We run a group of rehabilitation clinics, build our own therapy machines and service them with our own technicians. People who have lost the use of their legs after a stroke or a spinal injury relearn walking by taking thousands of correct steps. Today two therapists move the legs by hand and tire within minutes.

We need a robotic gait trainer: a treadmill with powered leg supports and a harness that carries part of the patient's weight. Patients arrive in a wheelchair from behind, and one therapist must get them in and out. After a stop or a power cut, the patient must stay held, and the therapist must be able to lower them by hand.

The machine runs indoors for six hours a day, 250 days a year, and is wiped with disinfectant. It is a premium product, but not at any price. We build 60 a year. Our workshop cuts, bends, welds and machines metal, and prints plastic. Suppliers cast, mould, forge, extrude, coat, sew and assemble electronics.

| Need | Target or limit |
|---|---|
| Patient | up to 135 kg, 1.55 to 1.80 m tall |
| Width across the hips | 330 to 460 mm |
| Leg motion | hip 15° back to 35° forward, knee 0 to 70° |
| Walking speed, legs driven | up to 3.2 km/h |
| Belt speed, legs not driven | up to 10 km/h |
| Belt width | at least 500 mm |
| Lifting | 150 kg over at least 1.0 m |
| Weight relief while walking | 0 to 80 kg |
| Handrail grip | 660 N down, 200 N sideways |
| Leaning on the leg supports or the operator's controls | 300 N |
| Wheelchair | 650 mm wide |
| Room | ceiling 2.7 m; 3.6 m of floor length, besides the wheelchair's approach |
| Mass | at most 1,200 kg |
| Supply | 230 V single-phase, 2.5 kW |
| Safety standard | IEC 60601-1 |

---

**What the patient asks of the machine**

The rope must take 150 kg, or 1,470 N. A 135 kg patient's leg weighs about 16% of the body, 21.6 kg, with its centre some 0.4 m below the hip. At 35° it needs 21.6 × 9.81 × 0.4 × sin 35° = 49 N·m, before the orthosis's own weight. Spasms ask for several times that. At 3.2 km/h a stride lasts about 1.3 s, and the pelvis rises and falls by some 50 mm.

**Holding the patient up**

A portal over the belt would be the stiffest frame, but its second column stands where a therapist works. I take one column at the patient's right rear, turned 45°, with a jib that brings the rope over the belt. The rope falls inside the levelling feet, so the load can't tip the machine. The jib is a 203 × 76 × 6.35 mm steel tube. At the window for its root sheave, 1,470 N × 0.88 m = 1.3 kN·m on 56 cm³ gives 23 MPa.

For weight relief, an 80 kg counterweight is the simple answer. But ±25 mm at 1.5 steps a second means 2.2 m/s², so it would jerk the patient by 80 × 2.2 = 180 N. I use two springs of 2.1 N/mm, pulling on a moving sheave. The same bob moves that sheave ±12.5 mm and changes the rope's force by only 26 N. A screw jack sets the springs' lower end: at 372 mm of stretch, 2 × 2.1 × 372 / 2 = 781 N, or 80 kg. A small ball screw drive on the sheave's carriage evens out the rest. Its turning parts act like an estimated 215 kg there, so it needs at most 215 × 1.1 = about 240 N of its rated 500 N. The carriage ends its ±35 mm on rubber.

A geared winch lifts. 1,470 N on a 40 mm radius is 59 N·m, and it gives 120. Its brake shuts without power, and a pull knob on the column opens it by hand.

**Getting the wheelchair in, and the pelvis held**

The leg supports must stand behind the patient, exactly where the wheelchair arrives. So they hang on a gate that swings 140° from the column. With the far hip, at its widest, 1,194 mm from the hinge, a 300 N push there puts 300 × 1194 / 115 = 3.1 kN on the latch. That is why the latch is a 16 mm taper pin in a hardened bush, which also takes out the play. The sprung pin can drop while the gate stands open, so a second sensor must confirm that it is shut.

Behind the belt the machine ends in a landing 185 mm high. A fixed slope of 0.7 m would climb there at 15°, steep for pushing a heavy patient, and one at 1 in 12 takes 2.2 m, too much to stay within the room's 3.6 m. So a bought folding ramp, 2.4 m long, 760 mm wide and rated for 300 kg, is laid out into the approach only while a wheelchair comes or goes. It climbs at 1 in 13, and two pins hold its lip on the landing. It comes in the box and isn't drawn.

The pelvis has to rise and fall freely. With 40 kg hanging 0.8 m ahead of a vertical slide, a 200 mm carriage sees 1.6 kN on each bearing. Plain bushes would then drag by about 300 N. A parallelogram with 490 mm links turns on pins instead and keeps the pelvis frame upright. Over hip heights from 796 to 980 mm above the belt it strays only from 4 mm forward to 9 mm back. A gas spring balances it: 2,050 N × 97 mm = 199 N·m against 392 N × 486 mm = 191 N·m plus the links.

A spindle with right- and left-hand threads moves both hips together on two 20 mm rods. The clear width runs from 296 to 516 mm. The pelvic belt has no adjuster, and run straight between its clasps it would be 280 mm wide, narrower than even 330 mm hips. So it widens ahead of the clasps and is sewn in six widths, from 330 to 460 mm. The narrowest is drawn.

**Driving the legs**

A gearbox on the joint's axis would stand out where the patient's arms swing. I lay the drive behind the hip, and along the thigh for the knee: a 150 W motor, a 2:1 toothed belt and a ball screw that pushes a lever.

- Hip: 2.5 mm lead and a 56 mm lever give 280:1. From 0.18 N·m steady and 1 N·m peak come 50 and 280 N·m, at up to 160°/s.
- Knee: 4 mm lead and a 51 mm lever give 160:1, so 29 and 160 N·m at up to 280°/s.

These are mid-stroke values without losses. At the ends of travel the ratios fall to 240 and 120. At 35° forward the hip still has 262, or 47 N·m steady, and covers the 49 N·m from its peak. The screw pushes with up to 280 / 0.056 = 5 kN, shared by the joint's two bearings, rated 7.5 kN static each. The ball nut and its own bearings must be confirmed for the same 5 kN. The same housing serves hips, knees and weight relief, which makes 300 a year. That pays for fixtures but not for casting tools, so it is milled.

Each thigh is a 7075 bar sliding in an extruded tube, locked by a pin every 10 mm. At the bar's keyway, 250 N·m on 1.3 cm³ gives 190 MPa, well below 7075's yield of about 500. The cuff bars are worse off. On the shortest thigh, 280 N·m over 190 mm is 1.47 kN, acting 145 mm off the bar: 214 N·m on 341 mm³, or 625 MPa. They are bent soft from 420 stainless, then hardened to a yield of about 1,300 MPa.

**Treadmill, rails and skins**

The mass limit leaves room for plain steel, so the base is welded from 127 × 152 × 12.7 mm tube and thick plate. The belt is endless, so its board sits on screwed cross members, its rollers in screwed bearing blocks, and all of it lifts out as one. The 1.5 kW motor gives 20 N·m at the roller, or 440 N at the belt. The heaviest patient drags by about 330 N at a friction of 0.25.

The handrails are 38 mm S355 tube. 660 N at the tip, 0.85 m from the arm, gives 209 MPa.

At 60 machines a year, sheet parts are laser-cut and bent, joints are milled, and the rounded leg covers are sintered in PA12. Only the foam pads get moulds. Motors, screws, bearings, gas springs, amplifiers and the screen are bought.

**Wiring, assembly and service**

Mains enters at the column's foot. It feeds the belt's inverter directly, and the 48 V and 24 V supplies through an isolating transformer. 48 V, 24 V and CAN cross the gate's hinge and follow the upper link to a junction box behind the pelvis. Each leg plugs in there. A stop button and a cord over the belt open a two-channel relay, and the winch brake shuts.

The base is welded and levelled first, and the running gear is lowered in. The column follows with its winch and electronics on one back plate, then jib, gate, pelvis frame and the bench-built legs. Then come looms, covers, handrails, hood and landing, and last the crossbar with its harness. Column panels, hood and leg covers come off with screws.

**Check against the brief**

- Patient: thighs of 380 to 441 mm fall within 350 to 470. With the patient hanging from it, the raised crossbar leaves 1.90 m above the belt. Met.
- Hip width 296 to 516 mm; hip −20 to 40°, knee 0 to 80°; belt 590 mm wide. Met. How firmly the pelvic belt holds hips that fall between two of its sizes is to be tested.
- 3.2 km/h: to be tested. A stride moves the hip 22° in 0.17 s, about 130°/s, close to the unloaded 160. The torque left at that speed has to be worked out first; too little calls for a longer screw lead.
- 10 km/h takes 1,150 of the motor's 1,400 rpm. Met.
- Lifting: 59 of 120 N·m. The winch winds 1,135 mm, but up to 140 mm of it goes into the carriage's stroke as the load comes on. That leaves 995 mm: just missed, unless the carriage is driven up first. The control therefore slackens the springs and drives it up before the patient is hooked on, who would otherwise sink. Less an estimated 30 mm for the squeezed rubber, that leaves 1.1 m. Met.
- Relief: the springs give 781 of 785 N. The carriage's drive has 260 N to spare, or 130 N at the rope, for the rest and the springs' tolerance. Met.
- Stop or power cut: the winch brake holds the patient, who can sink by about 170 mm at most as the springs and the rubber give way, and the knob lowers them by hand. Met.
- Handrail: downward load met, at 209 of 355 MPa. Sideways missed: 200 N × 1.23 m = 246 N·m against an estimated 260 in the clamp, which hangs on friction. A margin of 6% is too thin under a falling patient, so the swing needs a positive lock. At the post head's radius of 23 mm it would carry 10.7 kN, and how it does so at every toe-in has to be worked out.
- 300 N: the latch carries 3.1 kN, or 16 MPa in shear, and the console's hanger sees 63 MPa. The latch's steel yields at 235 or more and the hanger's 5052 aluminium at about 190, so both are met on paper. Pushed sideways at the ankle, the longest leg brings 300 N × 0.82 m = 246 N·m to the hip. Its bar, bearings and bracket screws have to be worked out for that, then tested.
- Wheelchair: 720 mm clear between the post feet. Met, but a wide chair's wheels run over the 12 mm roller guards, which is to be tested.
- Room: 2,630 mm long, about 3,400 while the gate swings, and 2,390 mm high. Met, as long as the loose ramp, which reaches 2.3 m behind the machine, is taken up after boarding.
- Mass about 1,000 kg, to be measured.
- Supply: 7 A for the belt and 4.3 A for the transformer make 2.6 kW. Missed if both run full, so the control must cap the belt's power while the legs are driven.
- IEC 60601-1: to be tested, once a rope is chosen and its safety factor worked out. Cost: not costed.
- One therapist: to be tested. Up the loose ramp, 135 kg takes about 100 N, plus the chair.
- Disinfectant: not shown. How the rope, webbing and hook-and-loop are cleaned has to be settled.

Some weak spots remain. The model below still lacks the lock for the rails' swing and a positive hold for the cuff bars, and it can't be released without them. Before the gate opens, the therapist must unclip the belt, fold and raise the legs, and lower and swing out the rails. The thigh strap's hook-and-loop holds about 1.3 kN, less than the 1.47 kN peak on the shortest thigh, so the controller limits the force on the thigh cuff to 1.1 kN, or 209 N·m on that thigh. The cuff bars are sized for the full peak all the same. Lengthwise, the cuff bars are held only by the friction of hand levers, so a safe hold is missed. Upright 4 mm holes for a pin, through the layer that bending leaves unstressed, would cost the bars only 3% of their strength. But the thigh's clamp sits inside the cover, and how a hand reaches the pin there has to be worked out. And 32 screw turns a stride make some 130 million a year, so the hip screws, and the knees' with nearly as many, are wear parts. Their life has to be worked out from their load rating, then proven.

design.py (build123d, millimetres) builds the pieces and their assembly, and ends with product, the parts list, where each made piece names the folder of its shop programs. Its other words: bodies: what moves as one, the first standing still; joins: how the copies of a body hold; joints: a tree, each at 0 in the pose drawn; stops: copies that meet at the end of a range; loops: pins that close a linkage; couples: gears, screws, belts and cables; springs: their two ends; cables: drawn only; order: each copy with the way it comes from, and how far; show: about six seconds of the product at work; carries: the load of its use; yearly: how many are made in a year; spec: the ratings, loads, sizes and flows of such a product; drives: what moves each axis; tools: tool points with their payload; harnesses: wires and cables with their ends, holds and runs, cut to length. Part 1 of 7:

FILE: design.py
"""Treadmill gait trainer: two powered leg orthoses on a swinging gate, under a spring body-weight support."""

from contextlib import contextmanager
from functools import cache
from math import acos, asin, atan2, cos, degrees, hypot, pi, radians, sin, tan

from build123d import *


# ---------------------------------------------------------------- sizes
# x: to the patient's left, y: to the rear, z: up. The rope hangs at x = y = 0.
# Sheet, plate, bar and tube are inch stock.
T2, T3, T5, T6, T8, T10, T13, T16, T25 = 1.9, 3.04, 4.76, 6.35, 7.94, 9.53, 12.7, 15.88, 25.4
SINK = {size: 1.12 * size + 0.1 for size in (6, 8)}  # radius of the countersink for ISO 10642
CLEAR = {3: 3.4, 4: 4.5, 5: 5.5, 6: 6.6, 8: 9, 10: 11, 12: 13.5, 16: 17.5}  # ISO 273 medium
SEAT_GRIP, JOURNAL_GRIP, BUSH_GRIP, PIN_GRIP = 0.02, 0.01, 0.04, 0.03  # interference of bearing seats (N7), journals (k5), bushes and plugs (r6), dowels
LEAD_IN = 0.5
EDGE_BREAK = 0.3  # on the open cut edges of pieces that are too large to tumble
TICK_W, TICK_DEPTH = 1.2, 0.3
LEFT, RIGHT = 1, -1
SIDES = {LEFT: "left", RIGHT: "right"}

HIP_FLEX = {LEFT: -8, RIGHT: 9}
KNEE_FLEX = {LEFT: 35, RIGHT: 6}
THIGH, SHANK, LEG_X = 400, 300, 215
LINK_SLOPE = -7
RAIL_Z = 1025
RAIL_TOE_IN = {LEFT: 3, RIGHT: 6}
RAIL_ROLL = 40
CONSOLE_TURN = -50
BAR_Z = 2070

# Ranges
HIP_RANGE, KNEE_RANGE = (-20, 40), (0, 80)
THIGH_RANGE, SHANK_RANGE, LEG_X_RANGE = (350, 470), (250, 350), (190, 300)  # hip to knee, knee to ankle cuff, middle to leg
LINK_RANGE, GATE_SWING = (-32, 60), 140
RAIL_RANGE, CONSOLE_RANGE = (-280, 40), (-45, 45)
HOIST_RANGE, UNLOAD_TRAVEL, RELIEF_RANGE = (-160, 975), 35, (-260, 110)

# Treadmill
BELT_Z, BELT_W, BELT_T = 200, 590, 2.5
DECK_Z, DECK_IN, DECK_OUT, DECK_FRONT, DECK_REAR, DECK_CORNER, SKIRT_Z = 205, 298, 485, -620, 860, 45, 75
BEAM_W, BEAM_H, BEAM_WALL, BEAM_R, BEAM_Y = 127, 152.4, 12.7, 14, (-1310, 812)
BEAM_TOP, BEAM_OUT = DECK_Z - T3, DECK_OUT - T3
BEAM_LOW, BEAM_IN = BEAM_TOP - BEAM_H, BEAM_OUT - BEAM_W
CROSS_W, CROSS_H, CROSS_WALL, CROSS_Y = 76.2, 38.1, T8, (-590, -40, 510)
CROSS_END, LEDGE_W, LEDGE_SCREWS = BEAM_IN - 1, 38.1, [(0, -18), (0, 18)]
LEDGE_X = BEAM_IN - LEDGE_W / 2
ROLLER_D, ROLLER_WALL, ROLLER_L, ROLLER_Y = 88.9, 5, 600, (-875, 725)
CROWN_L, RIM_D = 80, 88.1  # the hubs taper to this, which centres the belt
HUB_X = ROLLER_L / 2 - CROWN_L
ROLLER_Z = BELT_Z - BELT_T - ROLLER_D / 2
BLOCK_T, BLOCK_L, BLOCK_BOLT, LUG_SIZE = 25, 180, 65, (25.4, 38.1, 20)
TAKE_UP = 10  # each way, for the front roller and the motor; the running belt stands stretched by 0.4%
JOURNAL_AT = BEAM_IN - BLOCK_T - HUB_X
SEAT_PLAY, BEARING_FLOAT = 0.02, 2  # each roller's right bearing slides in an H7 seat, which takes up the scatter of the welded base
BLOCK_SCREW_Y = (ROLLER_Y[0], ROLLER_Y[1] + TAKE_UP)  # the belt draws the rear blocks to the ends of their slots
# Running board and belt drive
BOARD_T, BOARD_Y, MOUNT_X, MOUNT_H = 25, (-815, 665), 250, 20
BOARD_Z = BELT_Z - BELT_T - BOARD_T
CROSS_Z = BOARD_Z - MOUNT_H - CROSS_H / 2
MOTOR_PLATE_Y, MOTOR_PLATE_Z = (-1310, -740), BEAM_LOW + BEAM_R
MOTOR_FLOOR = MOTOR_PLATE_Z + T10
MOTOR_HEIGHT, MOTOR_SHOULDER, MOTOR_SHAFT_END = 90, 118.5, (24, 50)  # IEC 60072 frame 90L
MOTOR_FEET = [(x, y) for x in (-62.5, 62.5) for y in (-70, 70)]
MOTOR_AT, MOTOR_PULLEY_D, DRIVE_BELT_X = (158, -1151), 45, 313
SLIDE_SIZE, SLIDE_SCREWS = (170, 270), [(x, y) for x in (-62.5, 62.5) for y in (-110, 110)]
RIB_PITCH, RIB_DEPTH, RIB_TIP, RIB_ANGLE = 3.56, 3.2, 0.7, 40  # grooves of ISO 9982 profile PK
RIBS = [k * RIB_PITCH for k in range(-2, 3)]
INVERTER_AT, INVERTER_SIZE, BASE_EARTH_AT = (-210, -1245), (170, 110, 120), (-25, -1290)
# Feet, skirts, hood and ramp
FRONT_FEET, REAR_FEET = [(x, -1280) for x in (-320, 320)], [(x, 620) for x in (-320, 320)]
SKIRT_SCREW_Z, DECK_SCREW_Y, HOOD_SCREW_Y, NOSE_SCREW_Y = 95, (-560, 130, 770), (-1050, -700), (-1150, -1280)
DUCT_Y, DUCT_Z, DUCT_D = (-1030, 560), 130, 25
HOOD_Z, HOOD_FRONT, HOOD_SEAM, HOOD_CORNER, HOOD_SLOPE, HOOD_RECESS = 290, -1420, -1100, 100, 50, 80
RAMP_X, RAMP_FRONT, RAMP_CREST, RAMP_END, MAT_T = 400, (778, 195), (1120, 180), (1120, 3), 3
RAMP_PINS = [(x, 1080) for x in (-300, 300)]  # they hold the lip of the loose ramp
NOSE_VENTS = [(x, y) for x in range(-270, 271, 180) for y in range(20, 85, 16)]
RAMP_SCREWS = [(x, 800) for x in (-200, 200)]
NIP_W, NIP_WALL, NIP_Z, NIP_END = 19.05, 3, 196.5, DECK_IN - 2
CAP_AT, CAP_SCREWS = (321, 800), [(8, -35), (8, 35)]

# Handrails
POST_X, POST_Y, POST_TOP = 410, 785, 715
POST_BOLTS = [(x, y) for x in (-17, 17) for y in (-17, 17)]
SLEEVE_D, SLEEVE_WALL, POST_FOOT_H, POST_SPIGOT, COLLAR_H, COLLAR_GUIDE = 88.9, 3, 28, 77, 25, 90
SLEEVE_L = POST_TOP - COLLAR_H - DECK_Z - POST_FOOT_H
SLEEVE_SCREWS, STEM_PINS = (15, 65), (33, 48)  # from the sleeve's ends
WELL_D, WELL_DEPTH = 66, 30  # the lowered stem sinks into the foot
STEM_D, STEM_WALL, STEM_L, HEAD_FLANGE, HEAD_SPIGOT = 50.8, T8, 445, 5, 30
STEM_Z = RAIL_Z - HEAD_FLANGE - STEM_L
STEM_SLOT = [POST_TOP - COLLAR_H - pin - STEM_Z - lift for pin, lift in zip(STEM_PINS, RAIL_RANGE)]
STEM_SLOT_W, STEM_SLOT_FLOOR = 10.05, 20.9
SWIVEL_D, SWIVEL_PLAY, CAP_D, CAP_T, RAIL_SPLAY = 46, 0.3, 58, 6, 3
KEY_W, KEY_TOP, KEY_Z, KEY_ROOM = 12, 25.5, (32, 76), (21, 26.6)
RAIL_SWING = degrees(asin(KEY_ROOM[0] / 2 / hypot(KEY_TOP, KEY_W / 2)) - atan2(KEY_W / 2, KEY_TOP))
ARM_L, ARM_W, ARM_H, ARM_EDGE, RAIL_AXIS, RAIL_SOCKET, ARM_LEVER = 380, 60, 87, 6, 48, 90, 35
ARM_TAIL, ARM_SLIT, ARM_CLAMP, RAIL_STUD, SWING_STUD = 46, 2, (31, ARM_H / 2), 50, 55
RAIL_D, RAIL_WALL, RAIL_STRAIGHT, RAIL_END, RAIL_BEND, RAIL_R = 38.1, 3, 675, 310, 48, 80

# Column, in its own frame: the panel looks along -y, at the patient
COLUMN_AT, COLUMN_TURN, COLUMN_W, COLUMN_D, COLUMN_LIP, COLUMN_R = (-680, 680), 45, 320, 190, 58, 10
HEIGHT, JIB_H, JIB_W, JIB_WALL = 2390, 76.2, 203.2, 6.35
JIB_Z = HEIGHT - JIB_H
COLUMN_Z = (BEAM_LOW + T25, JIB_Z - T10)
COLUMN_BOLTS = [(x, y) for x in (-84, -32, 32, 84) for y in (-55, 45)]
PANEL_W, PANEL_SCREW_X = 280, 122
PANELS = {"Lower panel": (DECK_Z + 2, 1000, 2), "Upper panel": (1003, 2090, 3), "Head panel": (2093, 2300, 2)}  # from, to, rows of screws
TONGUE_BOLTS = [(y, COLUMN_Z[1] - drop) for y in (-40, 40) for drop in (35, 115)]
REACH = hypot(*COLUMN_AT)
JIB_HEAD_W, JIB_HEAD_X, JIB_HEAD_Y = 152.4, (-340, 150), 28
RING_H, RING_R, RING_X, RING_Y = 50.8, 8, (-850, 135), 780
INLET_AT, PENDANT_CABLE_AT, CONSOLE_CABLE_AT, LOOM_EXIT_AT = (0, 235), (-30, 150), (0, 1020), (-45, 1450)
RELEASE_KNOB_AT, RELEASE_STROKE, CORD_EYE_AT, CORD_SWITCH_L, LATCH_CABLE_AT = (-40, 1180), 15, (-40, 1765), 36, (-50, 1300)
BACK_Y, BACK_W, BACK_Z = COLUMN_D / 2 - T8 - T10, 280, (130, 2145)
BACK_SCREWS = [(x, z) for x in (-88, 88) for z in (240, 1040, 1965)]

# Body-weight support, in the column's frame
ROPE_D, ROPE_HOLE, SHEAVE_R, SHEAVE_D, SHEAVE_W = 8, 18, 40, 86, 24
CASE_W, CASE_L, CASE_UP, CASE_DOWN, CASE_WINDOW, CASE_DOWEL = 44, 44, 64, 58, (28, 92), 15
JIB_SHEAVE_UP, FORK_FLANGE, FORK_SCREWS = 22, (108, 120, 8), [(x, y) for x in (-44, 44) for y in (-42, 42)]
JIB_WINDOW_D, ROPE_SLOT, AXLE_FLANGE = 92, (26, 12), 6
FAIRLEAD_T, FAIRLEAD_EDGE, FAIRLEAD_SCREWS = 10, 4, [(-22, -49), (22, -49)]
WINCH_Z, WINCH_FEET, DRUM_L = 930, [(x, z) for x in (-15, 35) for z in (-68, 68)], 70
DRUM_PIN_AT, DRUM_BORE = DRUM_L / 2 + 8, 25
DRUM_FLANGE_D, DRUM_OVERHANG, ROPE_WANDER = 2 * SHEAVE_R + 4 * ROPE_D, 6, 23
SHELF_BOLTS, SHELF_BOLT_H, SHELF_R, GUIDE_X, GUIDE_D = (-95, -60, 60, 95), 55, 15, 122, 15.875
RELIEF_Z, CARRIAGE_Z, SPRING_X, SPRING_D, SPRING_WIRE, SPRING_COILS = 1420, 1900, 70, 67, 6.3, 34
BUFFER_D, BUFFER_H, BUFFER_STUD, BUFFER_RING_H, BUFFER_GRIP = 40, 40, 12, 20, 0.4
SET_COLLAR_D, SET_COLLAR_H, DOG_SCREW_L, DOG_D, DOG_L = 34, 12, 12, 4, 3  # dog point of ISO 4028 M6
BUFFER_RING_Z = CARRIAGE_Z - UNLOAD_TRAVEL - BUFFER_RING_H
SHELF_Z = (1120, CARRIAGE_Z + T10 + CASE_UP + CASE_DOWN + BUFFER_H + UNLOAD_TRAVEL)
JACK_TOP = RELIEF_Z + RELIEF_RANGE[1] + 30 - SHELF_Z[0]
SPRING_HOOK = 24.8  # from a plate to the hook's wire in its eye bolt
SPRING_L = CARRIAGE_Z - RELIEF_Z - T10 - 2 * SPRING_HOOK
SPRING_FREE = SPRING_L - RELIEF_RANGE[1] - 2  # 2.1 N/mm each: 80 kg of relief at full stretch
JACK_BOLTS = [(x, y) for x in (-24, 24) for y in (-18, 18)]
NUT_BOLT, NUT_D = 17, 24
CLEVIS_EYE, CLEVIS_SLOT, CLEVIS_THREAD, YOKE_Z, YOKE_BOLT = 28, -14, (4, T10 + 15), 1707, 11
POINTER_Y, SCALE_Y = 16, -4
SCALE_Z = [RELIEF_Z + T10 / 2 + end for end in RELIEF_RANGE]
# Bought units on the back plate: centre x, centre z, (width, height, depth)
RACK = {"Mains terminal": (0, 185, (100, 36, 30)), "Transformer": (0, 310, (150, 150, 71)), "Drive supply": (0, 460, (200, 110, 45)),
        "Logic supply": (-58, 575, (80, 90, 35)), "Stop relay": (58, 575, (70, 90, 50)), "Computer": (0, 680, (170, 90, 45))}
EARED = {piece: place for piece, place in RACK.items() if piece != "Transformer"}
RACK_BOARD_AT, RACK_AMPLIFIERS, UNLOAD_BOARD_AT = (-62, 785), [(58, 760), (58, 820)], (0, 1585)
EAR, EARTH_AT, COLUMN_EARTH_AT = 7, (110, 215), (125, 0)

# Console, about its pivot
CONSOLE_PIVOT, CONSOLE_Z, CONSOLE_ARM_L, CONSOLE_ARM_H, BRACKET_H = (-205, -20), 915, 215, 42, 45
BRACKET_BOLTS = [(y, z) for y in (-16, 16) for z in (-12, -33)]
CONSOLE_W, CONSOLE_D, CONSOLE_H, CONSOLE_TOP, CONSOLE_BACK = 340, 290, 80, -70, -185
CONSOLE_PIN_D, CONSOLE_PIN_SEAT, CONSOLE_STOP_R, WASHER_T, WASHER_SET = 25, 26, 22, 2, 1.6
ARM_BOLTS, HANGER_FRONT = (11, 31), -430
SCREEN_SIZE, SCREEN_TILT, SCREEN_AT = (370, 290, 34), 35, (-340, 25)
VESA = [(x, y) for x in (-50, 50) for y in (-50, 50)]  # VESA 100
PENDANT_HOOK = (-435, -88)
STOP_BOX_AT, STOP_BOX = (-400, -84), (50, 80, 45)

# Gate and parallelogram
HINGE_AT, STILE_W, STILE_WALL, STILE_Z = (230, 20), 76.2, 4.8, (600, 1210)
GATE_ARM_W, GATE_ARM_H, GATE_ARM_WALL, GATE_ARM_Z, GATE_ARM_R, GATE_ARM_HEADINGS, GATE_ARM_FIRST = 50.8, 76.2, 4.8, (660, 1150), 160, (15, 42), 190
BUSH_BORE, BUSH_D, BUSH_L, BUSH_FLANGE = 16, 20, 9.5, 2
LATCH_R, LATCH_RIM, LATCH_STROKE, GATE_STOP_R, HINGE_DISC_D = 115, 24, 15, 27, 132
LATCH_D, LATCH_TIP_D, LATCH_THREAD, LATCH_BUSH_D, LATCH_SEAT = 16, 14, 24, 22, 12  # the taper seats without play and is too slim to cam out
LATCH_DROP = T16 + BUSH_FLANGE + 1  # from the plunger's shoulder to its bush
GATE_SENSOR_AT, GATE_SENSOR_D, GATE_SENSOR_L, GATE_SENSOR_GAP = (55, -69), 8, 30, 2  # the latch disc lies under it only while the gate is shut
BACKPOST_X, BACKPOST_Y, BACKPOST_Z, BACKPOST_R = 80, (990, 1210), (580, 1390), 18
GATE_ARM_Y = sum(BACKPOST_Y) / 2
FORK_X = 34
PIN_PROUD = 1  # a pivot pin stands this far out of its fork: the washer is screwed tight on its end and never squeezes the link
PIVOT_Y, PIVOT_Z, LINK_L, LINK_GAP = 1030, 1310, 490, 300
LINK_W, LINK_H, LINK_WALL, LINK_CRANK, LINK_TAIL, BOSS_D = 50.8, 44.45, 3, (420, 55), 22, 28.9
LINK_RISE = degrees(atan2(LINK_CRANK[1], LINK_CRANK[0]))
LINK_FALL = degrees(atan2(LINK_CRANK[1], LINK_L - LINK_CRANK[0]))
LINK_MITRE = (LINK_RISE + LINK_FALL) / 2
LINK_LENGTHS = hypot(*LINK_CRANK), hypot(LINK_L - LINK_CRANK[0], LINK_CRANK[1])
BALANCE_ARM, BALANCE_W, BALANCE_FOOT, TIE_D, TIE_R = 100, 28, (1090, 790), 15.875, 75
BALANCE_SET = 3  # the levers stand this far above the link's line, so that the raised legs stay up
BALANCE_TOP_AT = BALANCE_SET - LINK_SLOPE
TIE_L = 2 * (FORK_X + T10 + 4)
POST_SCREWS = [(y, z) for y in (1065, 1175) for z in (612, 1335)]
HANDLE_AT, HANDLE_PITCH = (1120, 1170), 120

# Pelvis frame, about the middle between the hips
CARRIER_PIVOT, CARRIER_DUCT = (544, 200), (422, -50)
PLATE_X, PLATE_Y, PLATE_Z, END_T, CENTRE_T = 230, 372, (-105, 165), 15, 16
ROD_Y, ROD_Z, ROD_D, SPINDLE_Z, SPINDLE_D, SPINDLE_PITCH = 347, (-80, 140), 20, 100, 14, 3
PLATE_SCREW_Z = (-45, 30, 115)
SLIDER_X, SLIDER_T = (-182, -100), 15
BRACKET_Y, BRACKET_Z, BRACKET_SCREW_Z = (286, 302), (-28, 36), (-17, 25)
UPRIGHT_Y, UPRIGHT_T, UPRIGHT_Z, UPRIGHT_SCREW_Z = 395, 19, (165, 465), (180, 210)
BACK_PAD, CUSHION, PAD_Y, BACK_PAD_Z, CUSHION_Z, PAD_EDGE = (190, 230, 55), (200, 110, 125), 122, 340, 75, 14
PAD_BOSS_L, PAD_ROD_D, PAD_SOCKET, PAD_ROD_IN = 90, 25.4, 70, 48  # the back pad slides 22 each way
CUSHION_TRAVEL, CUSHION_NOSE_H, CUSHION_BLOCK = 30, 40, (19.05, 30, 44.45)  # the cushion slides each way, to bring the hips on to their axis
CUSHION_BACK = PAD_Y + CUSHION[2] + T6
CUSHION_LEVER_Y = CUSHION_BACK + CUSHION_BLOCK[1] / 2
PELVIC_X, PELVIC_FRONT, PELVIC_CLIP_Y, PELVIC_OFF = 140, -114, 110, 700  # the unclipped belt is taken away to the front
PELVIC_HALF = 166  # the belt is sewn in six widths, for hips of 330 to 460; only the narrowest is made here
CLASP_W, CLASP_X, CLASP_SOCKET, CLASP_TONGUE, CLASP_PRONG, CLASP_SEWN = 46, (-2.25, 8.75), 44, 24, 22, 16
PELVIC_SCREWS = [(x, z) for x in (-80, 80) for z in (-10, 10)]
PAD_ROD_L = UPRIGHT_Y - PAD_BOSS_L + PAD_ROD_IN - PAD_Y - BACK_PAD[2] - T6
WHEEL_X = 265
JUNCTION_AT, JUNCTION_SIZE = (-135, 95), (140, 110, 80)
JUNCTION_SCREWS = [(x, 0) for x in (-62, 62)]
# Boards and amplifiers
POWER_BOARD, SENSOR_BOARD, PCB_T, PCB_LIFT = (100, 80), (52, 36), 1.6, 8
POWER_HOLES = [(x, y) for x in (-45, 45) for y in (-35, 35)]
POWER_PLUGS = {"J1": -30, "J2": -10, "J3": 10, "J4": 30}
SENSOR_HOLES = [(-21, 0), (21, 0)]
AMPLIFIER_SIZE = (62, 46, 22)

# Linear drive, about its trunnions, the screw along z
HOUSING_W, HOUSING_H, MOTOR_OFFSET, MOTOR_FACE, TRUNNION_BUSH = 48, 32, 47, 10, (8, 10, 8)
MOTOR_D, MOTOR_L, MOTOR_SHAFT, ENCODER_L = 40, 71, 6, 16
MOTOR_SCREWS = [(x, y - MOTOR_OFFSET) for x in (-11, 11) for y in (-11, 11)]
TEETH, TOOTH_PITCH, BELT_SPAN = (20, 40), 3, (20, 29)
PULLEY_D = [teeth * TOOTH_PITCH / pi - 0.76 for teeth in TEETH]  # HTD 3M
SCREW_D, SCREW_TAIL, SENSOR_SPAN, EYE_W = 12, 188, (28, 62), 12
HIP_LEAD, KNEE_LEAD, SLEEVE_THREAD, SLEEVE_BELL = 2.5, 4, (30, 37), -32
LOCK_NUT_Z, PULLEY_SCREW_Z = BELT_SPAN[1] + 1.5, (BELT_SPAN[1] + 5, BELT_SPAN[0] + 4)

# Legs: hip pieces about the hip axis, thigh and shank pieces about the knee axis
HIP_LEVER, HIP_LEVER_AT, HIP_TRUNNION = 56, 100, (165, 42)
KNEE_LEVER, KNEE_LEVER_AT, KNEE_TRUNNION = 51, 145, (-50, 160)
KNUCKLE_T, HUB_R, LEVER_R, FORK_SLOT, FORK_ROOT = 28, 20, 11, 12.2, 32
TUBE_W, TUBE_D, TUBE_BORE, BAR_SECTION, TUBE_SCREW_Y = 30, 44, (19.4, 22.6), (19, 22.2), (-16.5, 16.5)
CHEEK_X = (TUBE_W / 2, 24.5, 31)  # pad, web, outer face
AXLE_END = 29.5  # the floor of each bearing seat
TRUNNION_FLANGE, TRUNNION_SCREWS, AXLE_FLAT = 2, [(-9.5, 0), (9.5, 0)], (6.5, 8)
STOP_R, HIP_STOPS, KNEE_STOPS = 34, (23, 157), (36, 109)  # a degree beyond each end of the range
POT_SCREW = 21
THIGH_TUBE_Z, CHEEK_SCREW_Z, THIGH_CUFF_Z, THIGH_INDEX_Z, THIGH_BAR_Z = (42, 240), (58, 116), 160, 225, (-305, -105)
SHANK_TUBE_Z, SPIGOT_END, SPIGOT_SCREW_Z, CALF_CUFF_Z, SHANK_INDEX_Z, SHANK_BAR_TOP = (-225, -45), -78, (-54, -69), -160, -210, 168
THIGH_SLOT = [THIGH_INDEX_Z - length for length in reversed(THIGH_RANGE)]
SHANK_SLOT = [SHANK_INDEX_Z + length for length in SHANK_RANGE]
INDEX_PITCH, INDEX_HOLE, INDEX_T, INDEX_STROKE, INDEX_SCREW, KEYWAY_W, KEYWAY_DEPTH = 10, 6.5, 10, 7.5, 7.5, 6.4, 3
CLAMP_T, CLAMP_BAR_AT, CLAMP_SCREW, CUFF_BAR_W, CUFF_BAR_R, CUFF_BAR_ACROSS, LEVER_STUD = 24, 10, 13, 12.7, 26, 205, 16
CLAMP_PLAY = 0.4  # for the bent and hardened bar; the lever presses it on to the bore's floor
CLAMP_BORE, CLAMP_BORE_Z = CUFF_BAR_W + CLAMP_PLAY, CLAMP_BAR_AT + CLAMP_PLAY / 2
CUFF_BAR_ALONG = {"Thigh cuff bar": 106, "Shank cuff bar": 165}
CUFF_X, CUFF_PAD, HOOP_H, RIVET_GRIP = 120, 4, 44, 6
CUFF_FLAT, CUFF_STRAP_W, CUFF_HEAD_ROOM, CUFF_RIVETS = 12, 50, 9.6, [(angle, z) for angle in (45, 135) for z in (-11, 11)]
CUFF_LOOP_AT, CUFF_LOOP_BARS, CUFF_LOOP_WIRE, CUFF_LOOP_ROOM, THIGH_LAP = 225, (-0.5, 9.5), 3, 16, (-6, 12)
CUFF_LOOP_HALF = (CUFF_LOOP_BARS[1] - CUFF_LOOP_BARS[0]) / 2
# Cuffs come in graded sizes and are exchanged at their clamps; only the set that is fitted is made here
CUFFS = {"Thigh": (70, 70, 135), "Calf": (58, 80, 180), "Ankle": (51, 64, 180)}  # radius, height of the band, degrees of hoop
LIFTER_AT, LIFTER_SCREW_Z, LIFTER_BAR, LIFTER_SPREAD = (-122, -95), (-101, -141), (-14, 182, 28), 42
LIFTER_W, LIFTER_BAR_SCREWS = 22, [(0, -7), (0, 7)]
STRAP_W, STRAP_T, LIFTER_EYES, SLING_Z, SLING_GAP = 20, 1.5, (-265, -370), -430, 3.25
PLUG_D, PLUG_DEPTH, LIFTER_PLUG_AT = 12, 6, (-62, sum(LIFTER_SCREW_Z) / 2)
HIP_COVER_SCREW_Y, HIP_CHEEK_TOP, GUARD_SCREWS = (95, 236), 62, [(60, 46), (125, 50), (252, 26)]
TRAY_SCREWS, HIP_BOARD_AT, AMPLIFIER_AT = [(150, -14), (250, -14)], (167, -54), (239, -58)
HIP_CLIPS = [(55, -14, 1), (-14, -14, -1)]  # y, z, and the side that the foot lies on
CLIP_BORE, CLIP_FOOT, GROMMET_D, TIE_MOUNT_H = 9, 12, 15, 5
KNEE_BOARD_AT = (-78, 52)
COVER_WALL, TAB_INSET, TAB_W, COVER_SCREW_X, CLINCH_HOLE = 3, 12, 16, 8, 5.4
THIGH_COVER = [(0, -64), (-45, -54), (-82, -25), (-110, 20), (-132, 80), (-143, 145), (-140, 200), (-126, 245), (-100, 270), (-68, 276), (-42, 262),
               (-28, 232), (-10, 210), (18, 204), (39, 189), (45, 150), (45, 100), (49, 55), (61, 15), (59, -23), (36, -53)]
THIGH_CROWN = [(0, 0), (9, 0.2), (18, 0.9), (26, 2.1), (34, 5), (40, 10.5), (43, 17), (44, 25)]  # x, how far the outline has drawn in
THIGH_COVER_SCREWS = [((-140, 200), 170), ((-110, 20), 206), ((45, 100), 0)]  # place on the seam, outward direction
GROMMET_AT = ((-126, 245), 150)
HIP_COVER = [(-71, 0), (-59, 45), (-26, 73), (30, 81), (120, 84), (215, 84), (264, 78), (295, 57), (315, 26), (322, -12), (317, -58), (296, -92), (240, -102),
             (180, -100), (140, -85), (112, -62), (85, -56), (50, -64), (5, -73), (-36, -63), (-62, -36)]
HIP_CROWN = [*((x, 0) for x in range(-38, 13, 10)), (21, 0.4), (30, 1.6), (38, 4.5), (44, 10), (47, 16), (48, 24)]

# Crossbar and harness, about the crossbar's middle
CROSSBAR_L, CROSSBAR_W, CROSSBAR_R, BAR_PAD, EYE_NUT_Z, EYE_NUT_ROOM = 480, 31.75, 3, 56, -2, 24
HANGER_X, HOOK_Y, HOOK_Z, HOOK_L, HOOK_WIRE, WEB_T, WEB_W, SPREADER_Z = 165, 62, -135, 92, 8, 1.5, 45, -90
VEST, VEST_R, VEST_T, VEST_Z, VEST_BELT_Z = (280, 200), 70, 5, (-900, -640), (-680, -760, -850)
RISER_LEAN, RISER_L, RISER_LAP, TAIL_X = 8, 665, 130, 52
LOOP_X, LOOP_Z, LOOP_W, LOOP_H, LOOP_R = 80, -1125, 150, 75, 55
LOOP_D = VEST[1] - 2 * (VEST_T + WEB_T)
BELT_WEB_W, BUCKLE_GAP, LEG_BELT_Z, LEG_STRAP_X = 38, 16, LOOP_Z - 14, 61
GROIN_X, GROIN_BUCKLE_Z, CROTCH_Z, CROTCH_R, STRAP_TOP = 24, -945, -1082, 80, VEST_Z[0] + 60


# ---------------------------------------------------------------- sketches and features
PX, NX, PY, NY, UP, DOWN = (Vector(v) for v in ((1, 0, 0), (-1, 0, 0), (0, 1, 0), (0, -1, 0), (0, 0, 1), (0, 0, -1)))
CUT, KEEP = Mode.SUBTRACT, Mode.INTERSECT


def polar(r, angle, about=(0, 0)):
    return about[0] + r * cos(radians(angle)), about[1] + r * sin(radians(angle))


def outline(corners):
    """A face through corners (a, b) or (a, b, radius)."""
    points, ends, edges = [Vector(c[0], c[1]) for c in corners], [], []
    for k, here in enumerate(points):
        r = corners[k][2] if len(corners[k]) > 2 else 0
        back, on = (points[k - 1] - here).normalized(), (points[(k + 1) % len(points)] - here).normalized()
        half = radians(back.get_angle(on)) / 2
        ends.append((here + back * (r / tan(half)), here + on * (r / tan(half))))
        if r:
            edges.append(Edge.make_three_point_arc(ends[k][0], here + (back + on).normalized() * (r / sin(half) - r), ends[k][1]))
    edges += [Edge.make_line(ends[k - 1][1], ends[k][0]) for k in range(len(ends)) if (ends[k - 1][1] - ends[k][0]).length > 1e-5]
    return Face(Wire.combine(edges, 1e-4)[0])


def rect(a0, a1, b0, b1, r=0):
    return outline([(a0, b0, r), (a1, b0, r), (a1, b1, r), (a0, b1, r)])


def centred(w, h, r=0):
    return rect(-w / 2, w / 2, -h / 2, h / 2, r)


def disc(d, at=(0, 0)):
    return Face(Wire.make_circle(d / 2, Plane((*at, 0))))


def hexagon(across):
    return outline([polar(across / 2 / cos(pi / 6), 60 * k) for k in range(6)])


def hull(a, ra, b, rb):
    """Two circles and the tangents between them."""
    way, spread = degrees(atan2(b[1] - a[1], b[0] - a[0])), degrees(acos((ra - rb) / hypot(b[0] - a[0], b[1] - a[1])))
    a1, a2, b1, b2 = (polar(r, way + s * spread, c) for c, r in ((a, ra), (b, rb)) for s in (1, -1))
    return Face(Wire([Edge.make_three_point_arc(a1, polar(-ra, way, a), a2), Edge.make_line(a2, b2), Edge.make_three_point_arc(b2, polar(rb, way, b), b1), Edge.make_line(b1, a1)]))


def arc_slot(r, start, end, w):
    middle, arc = (start + end) / 2, Edge.make_three_point_arc
    outer, inner = ([polar(r + s * w / 2, a) for a in (start, middle, end)] for s in (1, -1))
    return Face(Wire([arc(*outer), arc(outer[2], polar(w / 2, end + 90, polar(r, end)), inner[2]), arc(*inner[::-1]), arc(inner[0], polar(w / 2, start - 90, polar(r, start)), outer[0])]))


def strip(path, t, r=0):
    """The section of a bent sheet about its middle line; r, or a corner's third number, is the inner radius."""
    points, sides = [Vector(p[0], p[1]) for p in path], {1: [], -1: []}
    ways = [(b - a).normalized() for a, b in zip(points, points[1:])]
    for k, here in enumerate(points):
        before, after = ways[max(k - 1, 0)], ways[min(k, len(ways) - 1)]
        mitre, turn = UP.cross(before + after) / (1 + before.dot(after)), before.cross(after).Z
        inner = path[k][2] if len(path[k]) > 2 else r
        for s in sides:
            corner = here + mitre * (s * t / 2)
            sides[s].append((corner.X, corner.Y, 0 if abs(turn) < 1e-9 else inner + t * (s * turn < 0)))
    return outline(sides[-1] + sides[1][::-1])


def slab(sketch, axis, a, b, mode=Mode.ADD, place=Location()):
    """Extrudes a sketch, or several, from a to b along an axis. It is drawn in (y, z) for "X", (x, z) for "Y", (x, y) for "Z"."""
    low, high = sorted((a, b))
    plane = Plane(place * {"X": Plane.YZ.offset(low), "Y": Plane.XZ.offset(-high), "Z": Plane.XY.offset(low)}[axis].location)
    extrude([plane * face for face in (sketch if isinstance(sketch, list) else [sketch])], high - low, dir=plane.z_dir, mode=mode)


def holes(d, places, axis, a, b, place=Location()):
    slab([disc(d, at) for at in places], axis, a, b, CUT, place)


def turned(profile, mode=Mode.ADD, place=Location()):
    """Revolves a profile of (radius, z) about z."""
    revolve(place * (Plane.XZ * outline(profile)), Axis(place), mode=mode)


def stepped(*steps, bore=0, edge=0.5):
    """The profile of a shaft: where it starts, then (diameter, up to z) for each step. Both ends are chamfered."""
    z, profile = steps[0], []
    for d, end in steps[1:]:
        profile, z = profile + [(d / 2, z), (d / 2, end)], end
    (r0, z0), (r1, z1) = profile[0], profile[-1]
    return [(bore / 2, z0), (r0 - edge, z0), (r0, z0 + edge), *profile[1:-1], (r1, z1 - edge), (r1 - edge, z1), (bore / 2, z1)]


def tube(d, bore, axis, a, b, at=(0, 0)):
    slab(disc(d, at), axis, a, b)
    holes(bore, [at], axis, a, b)


def box_tube(w, h, wall, axis, a, b, r=None):
    r = r or wall + 1
    slab(centred(w, h, r), axis, a, b)
    slab(centred(w - 2 * wall, h - 2 * wall, r - wall), axis, a, b, CUT)


def countersinks(size, places, top, depth):
    """For ISO 10642 heads, down from a face that looks along z."""
    r, head = CLEAR[size] / 2, SINK[size]
    for at in places:
        turned([(0, top), (head, top), (r, top - head + r), (r, top - depth), (0, top - depth)], CUT, Pos(*at))


def bearing_seat(d, depth, mouth, grip=SEAT_GRIP):
    """With its lead-in; the mouth's z looks out of the seat."""
    r = (d - grip) / 2
    turned([(0, 0), (r + LEAD_IN, 0), (r, -LEAD_IN), (r, -depth), (0, -depth)], CUT, mouth)


def break_edges(sheet, t, size):
    """Chamfers the cut edges on both faces of a sheet or tube wall of thickness t, but not its holes under 15 across. A size of 0 leaves it as cut."""
    if size:
        normals = {}
        for face in sheet.faces():
            for edge in face.edges():
                normals.setdefault(edge, []).append(face.normal_at(edge @ 0.5))
        sharp = [edge for edge, pair in normals.items() if pair[0].get_angle(pair[-1]) > 45]
        chamfer([edge for edge in sharp if not (edge.is_closed and edge.length < 15 * pi) and abs(edge.length - t) > 0.01], size)


def bent(section, path, r):
    """Sweeps a section along a path in the xy plane, with bends of centre-line radius r."""
    line = Wire.make_polygon([(*p, 0) for p in path], close=False)
    line = line.fillet_2d(r, [v for v in line.vertices() if any(hypot(v.X - x, v.Y - y) < 1e-4 for x, y in path[1:-1])])
    heading = (Vector(path[1]) - Vector(path[0])).normalized()
    sweep(Plane((*path[0], 0), UP.cross(heading), heading) * section, line)


def frame(at=(0, 0, 0), z=UP, x=None):
    """A place with its own z, and if it matters its own x, along these directions."""
    return Plane(at, x or (PY if abs(Vector(z).X) > 0.9 else PX), z).location


def engrave(up, start, along, count, pitch, length):
    """A scale's ticks, on the side that looks along up."""
    slab([Pos(k * pitch, 0) * centred(TICK_W, length) for k in range(count)], "Z", -TICK_DEPTH, 1, CUT, frame(start, up, along))


COLUMN = Pos(*COLUMN_AT) * Rot(0, 0, COLUMN_TURN)


def from_column(x, y):
    return tuple((COLUMN * Pos(x, y)).position)[:2]


HINGE = from_column(*HINGE_AT)
_front, _rear = from_column(-JIB_W / 2, 55), from_column(JIB_W / 2, -40)
RING_FRONT = [(JIB_HEAD_X[0] - T3, JIB_HEAD_Y - 60), (JIB_HEAD_X[0] - 60, JIB_HEAD_Y - 60), (RING_X[0], 400), (RING_X[0], _front[1] + RING_X[0] - _front[0]), _front]
RING_REAR = [_rear, (_rear[0] + RING_Y - _rear[1], RING_Y), (0, RING_Y), (RING_X[1], RING_Y - RING_X[1]), (RING_X[1], JIB_HEAD_Y + JIB_HEAD_W / 2)]


# ---------------------------------------------------------------- base and treadmill
def side_beam(side):
    """Built about its own middle line."""
    x0, z0 = (BEAM_IN + BEAM_OUT) / 2, (BEAM_LOW + BEAM_TOP) / 2
    with BuildPart() as beam:
        box_tube(BEAM_W, BEAM_H, BEAM_WALL, "Y", *BEAM_Y, r=BEAM_R)
        break_edges(beam, BEAM_WALL, EDGE_BREAK)
        holes(10, [(y + s * BLOCK_BOLT, ROLLER_Z - z0) for y in BLOCK_SCREW_Y for s in SIDES], "X", 0, -side * BEAM_W)
        holes(6, [(y, SKIRT_SCREW_Z - z0) for y in DECK_SCREW_Y + HOOD_SCREW_Y + NOSE_SCREW_Y], "X", 0, side * BEAM_W)
        holes(10, [(side * (POST_X - x0) + x, POST_Y + y) for x, y in POST_BOLTS], "Z", 0, BEAM_H)
        if side == RIGHT:  # this beam is the duct from the column to the hood
            holes(DUCT_D, [(DUCT_Y[0], DUCT_Z - z0)], "X", 0, BEAM_W)
            holes(DUCT_D, [(DUCT_Y[1], DUCT_Z - z0)], "X", 0, -BEAM_W)
    return beam.part


def make_left_beam():
    return side_beam(LEFT)


def make_right_beam():
    return side_beam(RIGHT)


def make_cross_member():
    """Screwed on to ledges, so that the endless belt lifts out with the board and the rollers."""
    with BuildPart() as member:
        box_tube(CROSS_W, CROSS_H, CROSS_WALL, "X", -CROSS_END, CROSS_END)
        holes(8, [(s * MOUNT_X, 0) for s in SIDES], "Z", 0, CROSS_H)
        holes(CLEAR[8], [at for s in SIDES for at in shifted(LEDGE_SCREWS, (s * LEDGE_X, 0))], "Z", -CROSS_H, CROSS_H)
    return member.part


def make_cross_ledge():
    with BuildPart() as ledge:
        slab(centred(LEDGE_W, T25), "Y", -CROSS_W / 2, CROSS_W / 2)
        holes(8, LEDGE_SCREWS, "Z", -T25, T25)
    return ledge.part


def make_foot_plate(edge_break=EDGE_BREAK):
    """Carries the column and ties it to both beams."""
    edge, front, rear = DECK_OUT - 25, 300, 822
    outer, back = from_column(-COLUMN_W / 2, COLUMN_D / 2), from_column(COLUMN_W / 2, COLUMN_D / 2)
    with BuildPart() as plate:
        slab(outline([(edge, front, 20), (edge, rear, 20), (sum(back) - rear, rear, 20), (*back, 18), (*outer, 18), (sum(outer) - front, front, 20)]), "Z", -T25, 0)
        holes(16, [from_column(*at) for at in COLUMN_BOLTS] + REAR_FEET + [COLUMN_AT], "Z", -T25, 0)
        holes(8, RAMP_SCREWS, "Z", -T25, 0)
        break_edges(plate, T25, edge_break)
    return plate.part


def ears(size, at=(0, 0)):
    """Where the two screws of a boxed unit stand."""
    return [(at[0] + s * (size[0] / 2 + EAR), at[1]) for s in SIDES]


def shifted(places, at):
    return [(at[0] + a, at[1] + b) for a, b in places]


def make_motor_plate(edge_break=EDGE_BREAK):
    with BuildPart() as plate:
        slab(rect(-BEAM_IN, BEAM_IN, *MOTOR_PLATE_Y, 5), "Z", 0, T10)
        holes(16, FRONT_FEET, "Z", 0, T10)
        holes(8, shifted(SLIDE_SCREWS, MOTOR_AT), "Z", 0, T10)
        holes(4, ears(INVERTER_SIZE, INVERTER_AT) + [BASE_EARTH_AT], "Z", 0, T10)
        break_edges(plate, T10, edge_break)
    return plate.part


def make_motor_slide():
    """A jack screw pushes it forward until each strand of the ribbed belt carries 500 N."""
    with BuildPart() as slide:
        slab(centred(*SLIDE_SIZE, 8), "Z", 0, T13)
        holes(8, MOTOR_FEET, "Z", 0, T13)
        slab([hull((x, y - TAKE_UP), CLEAR[8] / 2, (x, y + TAKE_UP), CLEAR[8] / 2) for x, y in SLIDE_SCREWS], "Z", 0, T13, CUT)
    return slide.part


def make_tension_lug():
    with BuildPart() as lug:
        slab(centred(*LUG_SIZE[:2]), "Y", -LUG_SIZE[2], 0)
        holes(10, [(0, 0)], "Y", -LUG_SIZE[2], 0)
    return lug.part


def make_bearing_block(grip=SEAT_GRIP, end_play=0):
    with BuildPart() as block:
        slab(centred(BLOCK_L, 64, 6), "Z", 0, BLOCK_T)
        bearing_seat(47, 14 + end_play, Pos(0, 0, BLOCK_T), grip)  # 6204
        holes(40, [(0, 0)], "Z", 0, BLOCK_T)
        slab([hull((s * BLOCK_BOLT - TAKE_UP, 0), 5.5, (s * BLOCK_BOLT + TAKE_UP, 0), 5.5) for s in SIDES], "Z", 0, BLOCK_T, CUT)
    return block.part


def make_floating_block():
    return make_bearing_block(-SEAT_PLAY, BEARING_FLOAT)


def make_roller_tube():
    with BuildPart() as roller:
        tube(ROLLER_D, ROLLER_D - 2 * ROLLER_WALL, "Z", -HUB_X, HUB_X)
    return roller.part


def vees(r, middle, depth=RIB_DEPTH):
    """The ribbed belt's profile below a rim of radius r, as (radius, z)."""
    half = lambda down: RIB_TIP / 2 + (RIB_DEPTH - down) * tan(radians(RIB_ANGLE / 2))
    return [(r - down, middle + z + s * half(down)) for z in RIBS for s, down in ((-1, 0), (-1, depth), (1, depth), (1, 0))]


def roller_hub(rim, grooves=()):
    profile = stepped(-25, (ROLLER_D - 2 * ROLLER_WALL - 0.3, 0), (RIM_D, CROWN_L + rim), (26, JOURNAL_AT), (20 + JOURNAL_GRIP, JOURNAL_AT + 14))
    shoulder = profile.index((RIM_D / 2, 0))
    with BuildPart() as hub:
        turned([*profile[:shoulder], (ROLLER_D / 2, 0), (RIM_D / 2, CROWN_L), *grooves, *profile[shoulder + 1:]])
    return hub.part


def make_roller_hub():
    return roller_hub(8)


def make_drive_hub():
    """Its wide rim is the pulley for the ribbed belt."""
    return roller_hub(25, vees(RIM_D / 2, DRIVE_BELT_X - HUB_X))


def make_running_board():
    with BuildPart() as board:
        slab(rect(-ROLLER_L / 2, ROLLER_L / 2, *BOARD_Y, 10), "Z", 0, BOARD_T)
        countersinks(8, [(s * MOUNT_X, y) for s in SIDES for y in CROSS_Y], BOARD_T, BOARD_T)
    return board.part


def deck(side, edge_break):
    out, corner = DECK_OUT - T3 / 2, DECK_REAR - DECK_CORNER
    with BuildPart() as sheet:
        slab(strip([(side * DECK_IN, -T3 / 2), (side * out, -T3 / 2), (side * out, SKIRT_Z - DECK_Z)], T3, T3), "Y", DECK_FRONT, corner)
        edge = side * (DECK_OUT - 3 * T3)
        slab(outline([(side * DECK_IN, corner), (edge, corner), (edge, DECK_REAR - T3, DECK_CORNER - 3 * T3), (side * DECK_IN, DECK_REAR - T3)]), "Z", -T3, 0)
        holes(7, [(y, SKIRT_SCREW_Z - DECK_Z) for y in DECK_SCREW_Y], "X", 0, side * DECK_OUT)
        holes(12, shifted(POST_BOLTS, (side * POST_X, POST_Y)), "Z", -T3, 0)
        holes(3, [(side * x, y) for x, y in shifted(CAP_SCREWS, CAP_AT)], "Z", -T3, 0)
        if side == RIGHT:
            slab(hull((DUCT_Y[1], DUCT_Z - DECK_Z), 20, (DUCT_Y[1], -DECK_Z), 20), "X", 0, -DECK_OUT, CUT)
        break_edges(sheet, T3, edge_break)
    return sheet.part


def make_left_deck(edge_break=EDGE_BREAK):
    return deck(LEFT, edge_break)


def make_right_deck(edge_break=EDGE_BREAK):
    return deck(RIGHT, edge_break)


def make_deck_end():
    """The rolled skirt round a deck's rear corner, about that corner."""
    half = (DECK_Z - SKIRT_Z) / 2
    with BuildPart() as skirt:
        slab(strip([(-T3 / 2, -DECK_CORNER), (-T3 / 2, -T3 / 2), (DECK_IN - DECK_OUT, -T3 / 2)], T3, DECK_CORNER - 3 * T3), "Z", -half, half)
    return skirt.part


def make_roller_guard():
    """The raised cap over each end of the rear roller."""
    with BuildPart() as guard:
        loft([centred(70, 126, 28), Pos(0, 0, 6) * centred(68, 124, 27), Pos(0, 0, 12) * centred(52, 106, 20)])
        holes(CLEAR[3], CAP_SCREWS, "Z", 0, 12)
        holes(8, CAP_SCREWS, "Z", 7, 12)
    return guard.part


def make_hood(edge_break=EDGE_BREAK):
    out, low, foot = DECK_OUT - T3 / 2, SKIRT_Z - HOOD_Z, DECK_Z + 3 - HOOD_Z
    rear = DECK_FRONT - 2
    crest, radius = rear - HOOD_SLOPE, 6
    with BuildPart() as hood:
        slab(strip([(-out, low), (-out, -T3 / 2), (out, -T3 / 2), (out, low)], T3, radius), "Y", HOOD_SEAM + 1, crest - 10)
        slab(rect(-DECK_IN - 4, DECK_IN + 4, crest - HOOD_RECESS - 10, rear), "Z", -T3, 0, CUT)
        slope = lambda back: strip([(crest - back - 20, -T3 / 2), (crest - back, -T3 / 2), (rear - back, foot)], T3, radius)
        slab(slope(HOOD_RECESS), "X", -DECK_IN, DECK_IN)
        for s in SIDES:
            slab(slope(0), "X", s * (DECK_IN + 4), s * (BEAM_OUT - radius - 1))
            slab(outline([(crest - 20, low), (rear, low), (rear, foot), (crest + 6, -12), (crest - 20, -12)]), "X", s * BEAM_OUT, s * DECK_OUT)
        holes(7, [(y, SKIRT_SCREW_Z - HOOD_Z) for y in HOOD_SCREW_Y], "X", -DECK_OUT, DECK_OUT)
        break_edges(hood, T3, edge_break)
    return hood.part


def make_nose_skirt(edge_break=EDGE_BREAK):
    out, front = DECK_OUT - T3 / 2, HOOD_FRONT + T3 / 2
    with BuildPart() as skirt:
        slab(strip([(-out, HOOD_SEAM), (-out, front), (out, front), (out, HOOD_SEAM)], T3, HOOD_CORNER - T3), "Z", SKIRT_Z - HOOD_Z, -T3)
        holes(7, [(y, SKIRT_SCREW_Z - HOOD_Z) for y in NOSE_SCREW_Y], "X", -DECK_OUT, DECK_OUT)
        break_edges(skirt, T3, edge_break)
    return skirt.part


def make_nose_top(edge_break=EDGE_BREAK):
    with BuildPart() as top:
        slab(outline([(-DECK_OUT, HOOD_SEAM), (-DECK_OUT, HOOD_FRONT, HOOD_CORNER), (DECK_OUT, HOOD_FRONT, HOOD_CORNER), (DECK_OUT, HOOD_SEAM)]), "Z", -T3, 0)
        break_edges(top, T3, edge_break)
    return top.part


def make_nose_floor(edge_break=EDGE_BREAK):
    """Keeps fingers from the belt drive and lets the motor's air in"""
    front, rear, r = HOOD_FRONT + T3, BEAM_Y[0] - 2, HOOD_CORNER - T3
    with BuildPart() as floor:
        slab(outline([(-BEAM_OUT, rear), (-BEAM_OUT, front, r), (BEAM_OUT, front, r), (BEAM_OUT, rear)]), "Z", 0, T3)
        slab([hull((x - 75, rear - y), 3, (x + 75, rear - y), 3) for x, y in NOSE_VENTS], "Z", 0, T3, CUT)
        break_edges(floor, T3, edge_break)
    return floor.part


def ramp_plan(inset):
    tongue, wide, step = DECK_IN - 16 - inset, RAMP_X - inset, DECK_REAR + 8 + inset
    half = [(tongue, RAMP_FRONT[0] - 10), (tongue, step, 6), (wide, step), (wide, RAMP_END[0] + 10)]
    return outline(half + [(-x, *rest) for x, *rest in reversed(half)])


def make_ramp_plate(edge_break=EDGE_BREAK):
    """A landing, whose front leg is screwed to the foot plate. The loose ramp is pinned to its rear edge"""
    y, seat = RAMP_FRONT[0], BEAM_LOW + T5 / 2
    with BuildPart() as ramp:
        slab(strip([(y + 42, seat), (y, seat), RAMP_FRONT, RAMP_CREST, RAMP_END], T5, 6), "X", -RAMP_X, RAMP_X)
        slab(ramp_plan(0), "Z", 0, DECK_Z, KEEP)
        holes(CLEAR[8], RAMP_SCREWS, "Z", BEAM_LOW, BEAM_LOW + T5)
        holes(12, RAMP_PINS, "Z", RAMP_CREST[1] - 10, DECK_Z)
        if edge_break:  # only the rear wall's lower edge lies open
            chamfer(ramp.faces().sort_by(Axis.Z)[0].edges().filter_by(Axis.X), edge_break)
    return ramp.part


def make_nip_bar():
    """An angle along the ramp's edge that closes the gap behind the rear roller to 4.4; about its corner."""
    with BuildPart() as angle:
        slab([rect(0, NIP_W, 0, NIP_WALL), rect(0, NIP_WALL, 0, NIP_W)], "X", -NIP_END, NIP_END)
    return angle.part


def make_ramp_mat():
    way = (Vector(RAMP_CREST) - Vector(RAMP_FRONT)).normalized()
    lift = UP.cross(way) * ((T5 + MAT_T) / 2)
    with BuildPart() as mat:
        slab(strip([tuple(Vector(p) + lift + way * trim)[:2] for p, trim in ((RAMP_FRONT, 14), (RAMP_CREST, -12))], MAT_T), "X", -RAMP_X, RAMP_X)
        slab(ramp_plan(6), "Z", 0, DECK_Z, KEEP)
        holes(12, RAMP_PINS, "Z", RAMP_CREST[1] - 10, DECK_Z)
    return mat.part


RAMP_LEG, RAMP_BACK = DECK_REAR + 8, RAMP_END[0] + T5 / 2
RAMP_ARCH = [(RAMP_LEG, 0), (RAMP_LEG + 40, 0), (RAMP_LEG + 60, 120, 30), (RAMP_BACK - 57, 120, 30), (RAMP_BACK - 42, 0), (RAMP_BACK, 0)]


def make_ramp_cheek(edge_break=EDGE_BREAK):
    rim = 12
    with BuildPart() as cheek:
        slab(outline([*RAMP_ARCH, (RAMP_BACK, RAMP_CREST[1] + rim, 8), (RAMP_LEG, RAMP_FRONT[1] + rim - 4, 8)]), "X", -T6 / 2, T6 / 2)
        break_edges(cheek, T6, edge_break)
    return cheek.part

def make_ramp_rib(edge_break=EDGE_BREAK):
    """Under the middle of the ramp"""
    with BuildPart() as rib:
        slab(outline([*RAMP_ARCH, RAMP_CREST, RAMP_FRONT]), "X", -T6 / 2, T6 / 2)
        slab(rect(RAMP_LEG, RAMP_CREST[0] - 10, -10, DECK_Z), "X", -T6, T6, KEEP)
        slab(strip([RAMP_FRONT, RAMP_CREST, RAMP_END], T5, 6), "X", -T6, T6, CUT)
        break_edges(rib, T6, edge_break)
    return rib.part


# ---------------------------------------------------------------- handrails
SPIGOT_D = SLEEVE_D - 2 * SLEEVE_WALL - 0.4
RAIL_CORNER = RAIL_STRAIGHT + RAIL_R * tan(radians(RAIL_BEND / 2))
RAIL_PATH = [(0, 0), (RAIL_CORNER, 0), polar(RAIL_END + RAIL_CORNER - RAIL_STRAIGHT, RAIL_BEND, (RAIL_CORNER, 0))]


def make_post_foot():
    top = POST_FOOT_H + POST_SPIGOT
    with BuildPart() as foot:
        turned([(0, 0), (50, 0), (50, 8), (46, POST_FOOT_H), (SPIGOT_D / 2, POST_FOOT_H), (SPIGOT_D / 2, top - 1), (SPIGOT_D / 2 - 1, top), (0, top)])
        holes(WELL_D, [(0, 0)], "Z", top - WELL_DEPTH, top)
        holes(CLEAR[10], POST_BOLTS, "Z", 0, top)
        holes(8, [(0, 0)], "Z", top - WELL_DEPTH - 18, top)
        holes(8, [(0, POST_FOOT_H + z) for z in SLEEVE_SCREWS], "Y", 22, 50)
    return foot.part


def make_post_sleeve():
    with BuildPart() as sleeve:
        tube(SLEEVE_D, SLEEVE_D - 2 * SLEEVE_WALL, "Z", 0, SLEEVE_L)
        holes(CLEAR[8], [(0, at) for z in SLEEVE_SCREWS for at in (z, SLEEVE_L - z)], "Y", 0, SLEEVE_D)
    return sleeve.part


def make_post_collar():
    with BuildPart() as collar:
        turned(stepped(-COLLAR_GUIDE, (SPIGOT_D, 0), (91, COLLAR_H), bore=STEM_D + 0.2, edge=1.5))
        holes(8, [(0, -z) for z in SLEEVE_SCREWS], "Y", 0, 50)
        holes(10 - PIN_GRIP, [(0, -z) for z in STEM_PINS], "Y", 0, 50)
    return collar.part


STEM_SCALE = ((0, -STEM_D / 2, STEM_L - 20), DOWN, 33, 10, 10)


def make_post_stem():
    """The bright telescopic tube; two pins in its keyway keep it from turning and end its travel."""
    with BuildPart() as stem:
        tube(STEM_D, STEM_D - 2 * STEM_WALL, "Z", 0, STEM_L)
        slab(hull((0, STEM_SLOT[0]), STEM_SLOT_W / 2, (0, STEM_SLOT[1]), STEM_SLOT_W / 2), "Y", STEM_SLOT_FLOOR, STEM_D, CUT)
        engrave(NY, *STEM_SCALE)
    return stem.part


def make_post_head():
    with BuildPart() as head:
        turned(stepped(-HEAD_FLANGE - HEAD_SPIGOT, (STEM_D - 2 * STEM_WALL - 0.3, -HEAD_FLANGE), (53, 0), (SWIVEL_D - 0.06, ARM_H + SWIVEL_PLAY)))
        holes(8, [(0, 0)], "Z", -HEAD_FLANGE - HEAD_SPIGOT, -17)
        holes(6, [(0, 0)], "Z", ARM_H - 20, ARM_H + 2)
        turned([(0, -17), (3.4, -17), (3.4, 38), (2.5, 38.5), (2.5, ARM_H), (0, ARM_H)], CUT)  # the release rod's way
        slab(hull((0, KEY_Z[0]), KEY_W / 2, (0, KEY_Z[1]), KEY_W / 2), "Y", -KEY_TOP, KEY_W - KEY_TOP, CUT)
    return head.part


def make_rail_arm():
    """Its slit tail is drawn shut on the post's head; a wide keyway limits the swing.
    15 N m on the lever's thrust bearing give 13 kN in the stud, 28 kN on the head and, at a friction of 0.2, 260 N m."""
    with BuildPart() as arm:
        slab(outline([(ARM_TAIL, 0, 7), (ARM_TAIL, ARM_H, 7), (-36, ARM_H, 10), (-52, ARM_H - 7, 20), (-ARM_L, RAIL_AXIS + 28, 7), (-ARM_L, RAIL_AXIS - 30, 7), (-ARM_L + 70, RAIL_AXIS - 30, 60), (-40, 0, 60)]), "X", -ARM_W / 2, ARM_W / 2)
        fillet([edge for face in arm.faces().filter_by(Axis.X) for edge in face.edges()], ARM_EDGE)
        holes(SWIVEL_D, [(0, 0)], "Z", 0, ARM_H)
        holes(12, [ARM_CLAMP], "X", -ARM_W, 0)
        holes(10, [ARM_CLAMP], "X", 0, ARM_W)
        slab([rect(-ARM_SLIT / 2, ARM_SLIT / 2, 0, ARM_TAIL + 1), rect(-KEY_ROOM[0] / 2, KEY_ROOM[0] / 2, -KEY_ROOM[1], -5)], "Z", 0, ARM_H, CUT)
        r = RAIL_D / 2 + 0.2
        turned([(0, 0), (r, 0), (r, RAIL_SOCKET), (0, RAIL_SOCKET + r * tan(radians(31)))], CUT, frame((0, -ARM_L, RAIL_AXIS), PY))
        holes(8, [(0, ARM_LEVER - ARM_L)], "Z", 0, RAIL_AXIS)
    return arm.part


def make_swivel_cap():
    with BuildPart() as cap:
        turned(stepped(0, (CAP_D, CAP_T), edge=1))
        countersinks(6, [(0, 0)], CAP_T, CAP_T)
    return cap.part


def make_friction_washer():
    with BuildPart() as washer:
        tube(50, CONSOLE_PIN_D + 1, "Z", 0, WASHER_T)
    return washer.part


def make_handrail():
    """The lever's stud goes through one of three holes: the raised end leans in, leans out or stands upright."""
    with BuildPart() as rail:
        bent(disc(RAIL_D) - disc(RAIL_D - 2 * RAIL_WALL), RAIL_PATH, RAIL_R)
        for roll, drawn_out in ((-RAIL_ROLL, 0), (0, 15), (RAIL_ROLL, 0)):
            holes(8.2, [(RAIL_SOCKET - ARM_LEVER - drawn_out, 0)], "Y", -RAIL_D, 0, Rot(roll, 0, 0))
    return rail.part


# ---------------------------------------------------------------- column and jib
def panel_screws(name):
    low, high, rows = PANELS[name]
    return [(s * PANEL_SCREW_X, low + 35 + k * (high - low - 70) / (rows - 1)) for s in SIDES for k in range(rows)]
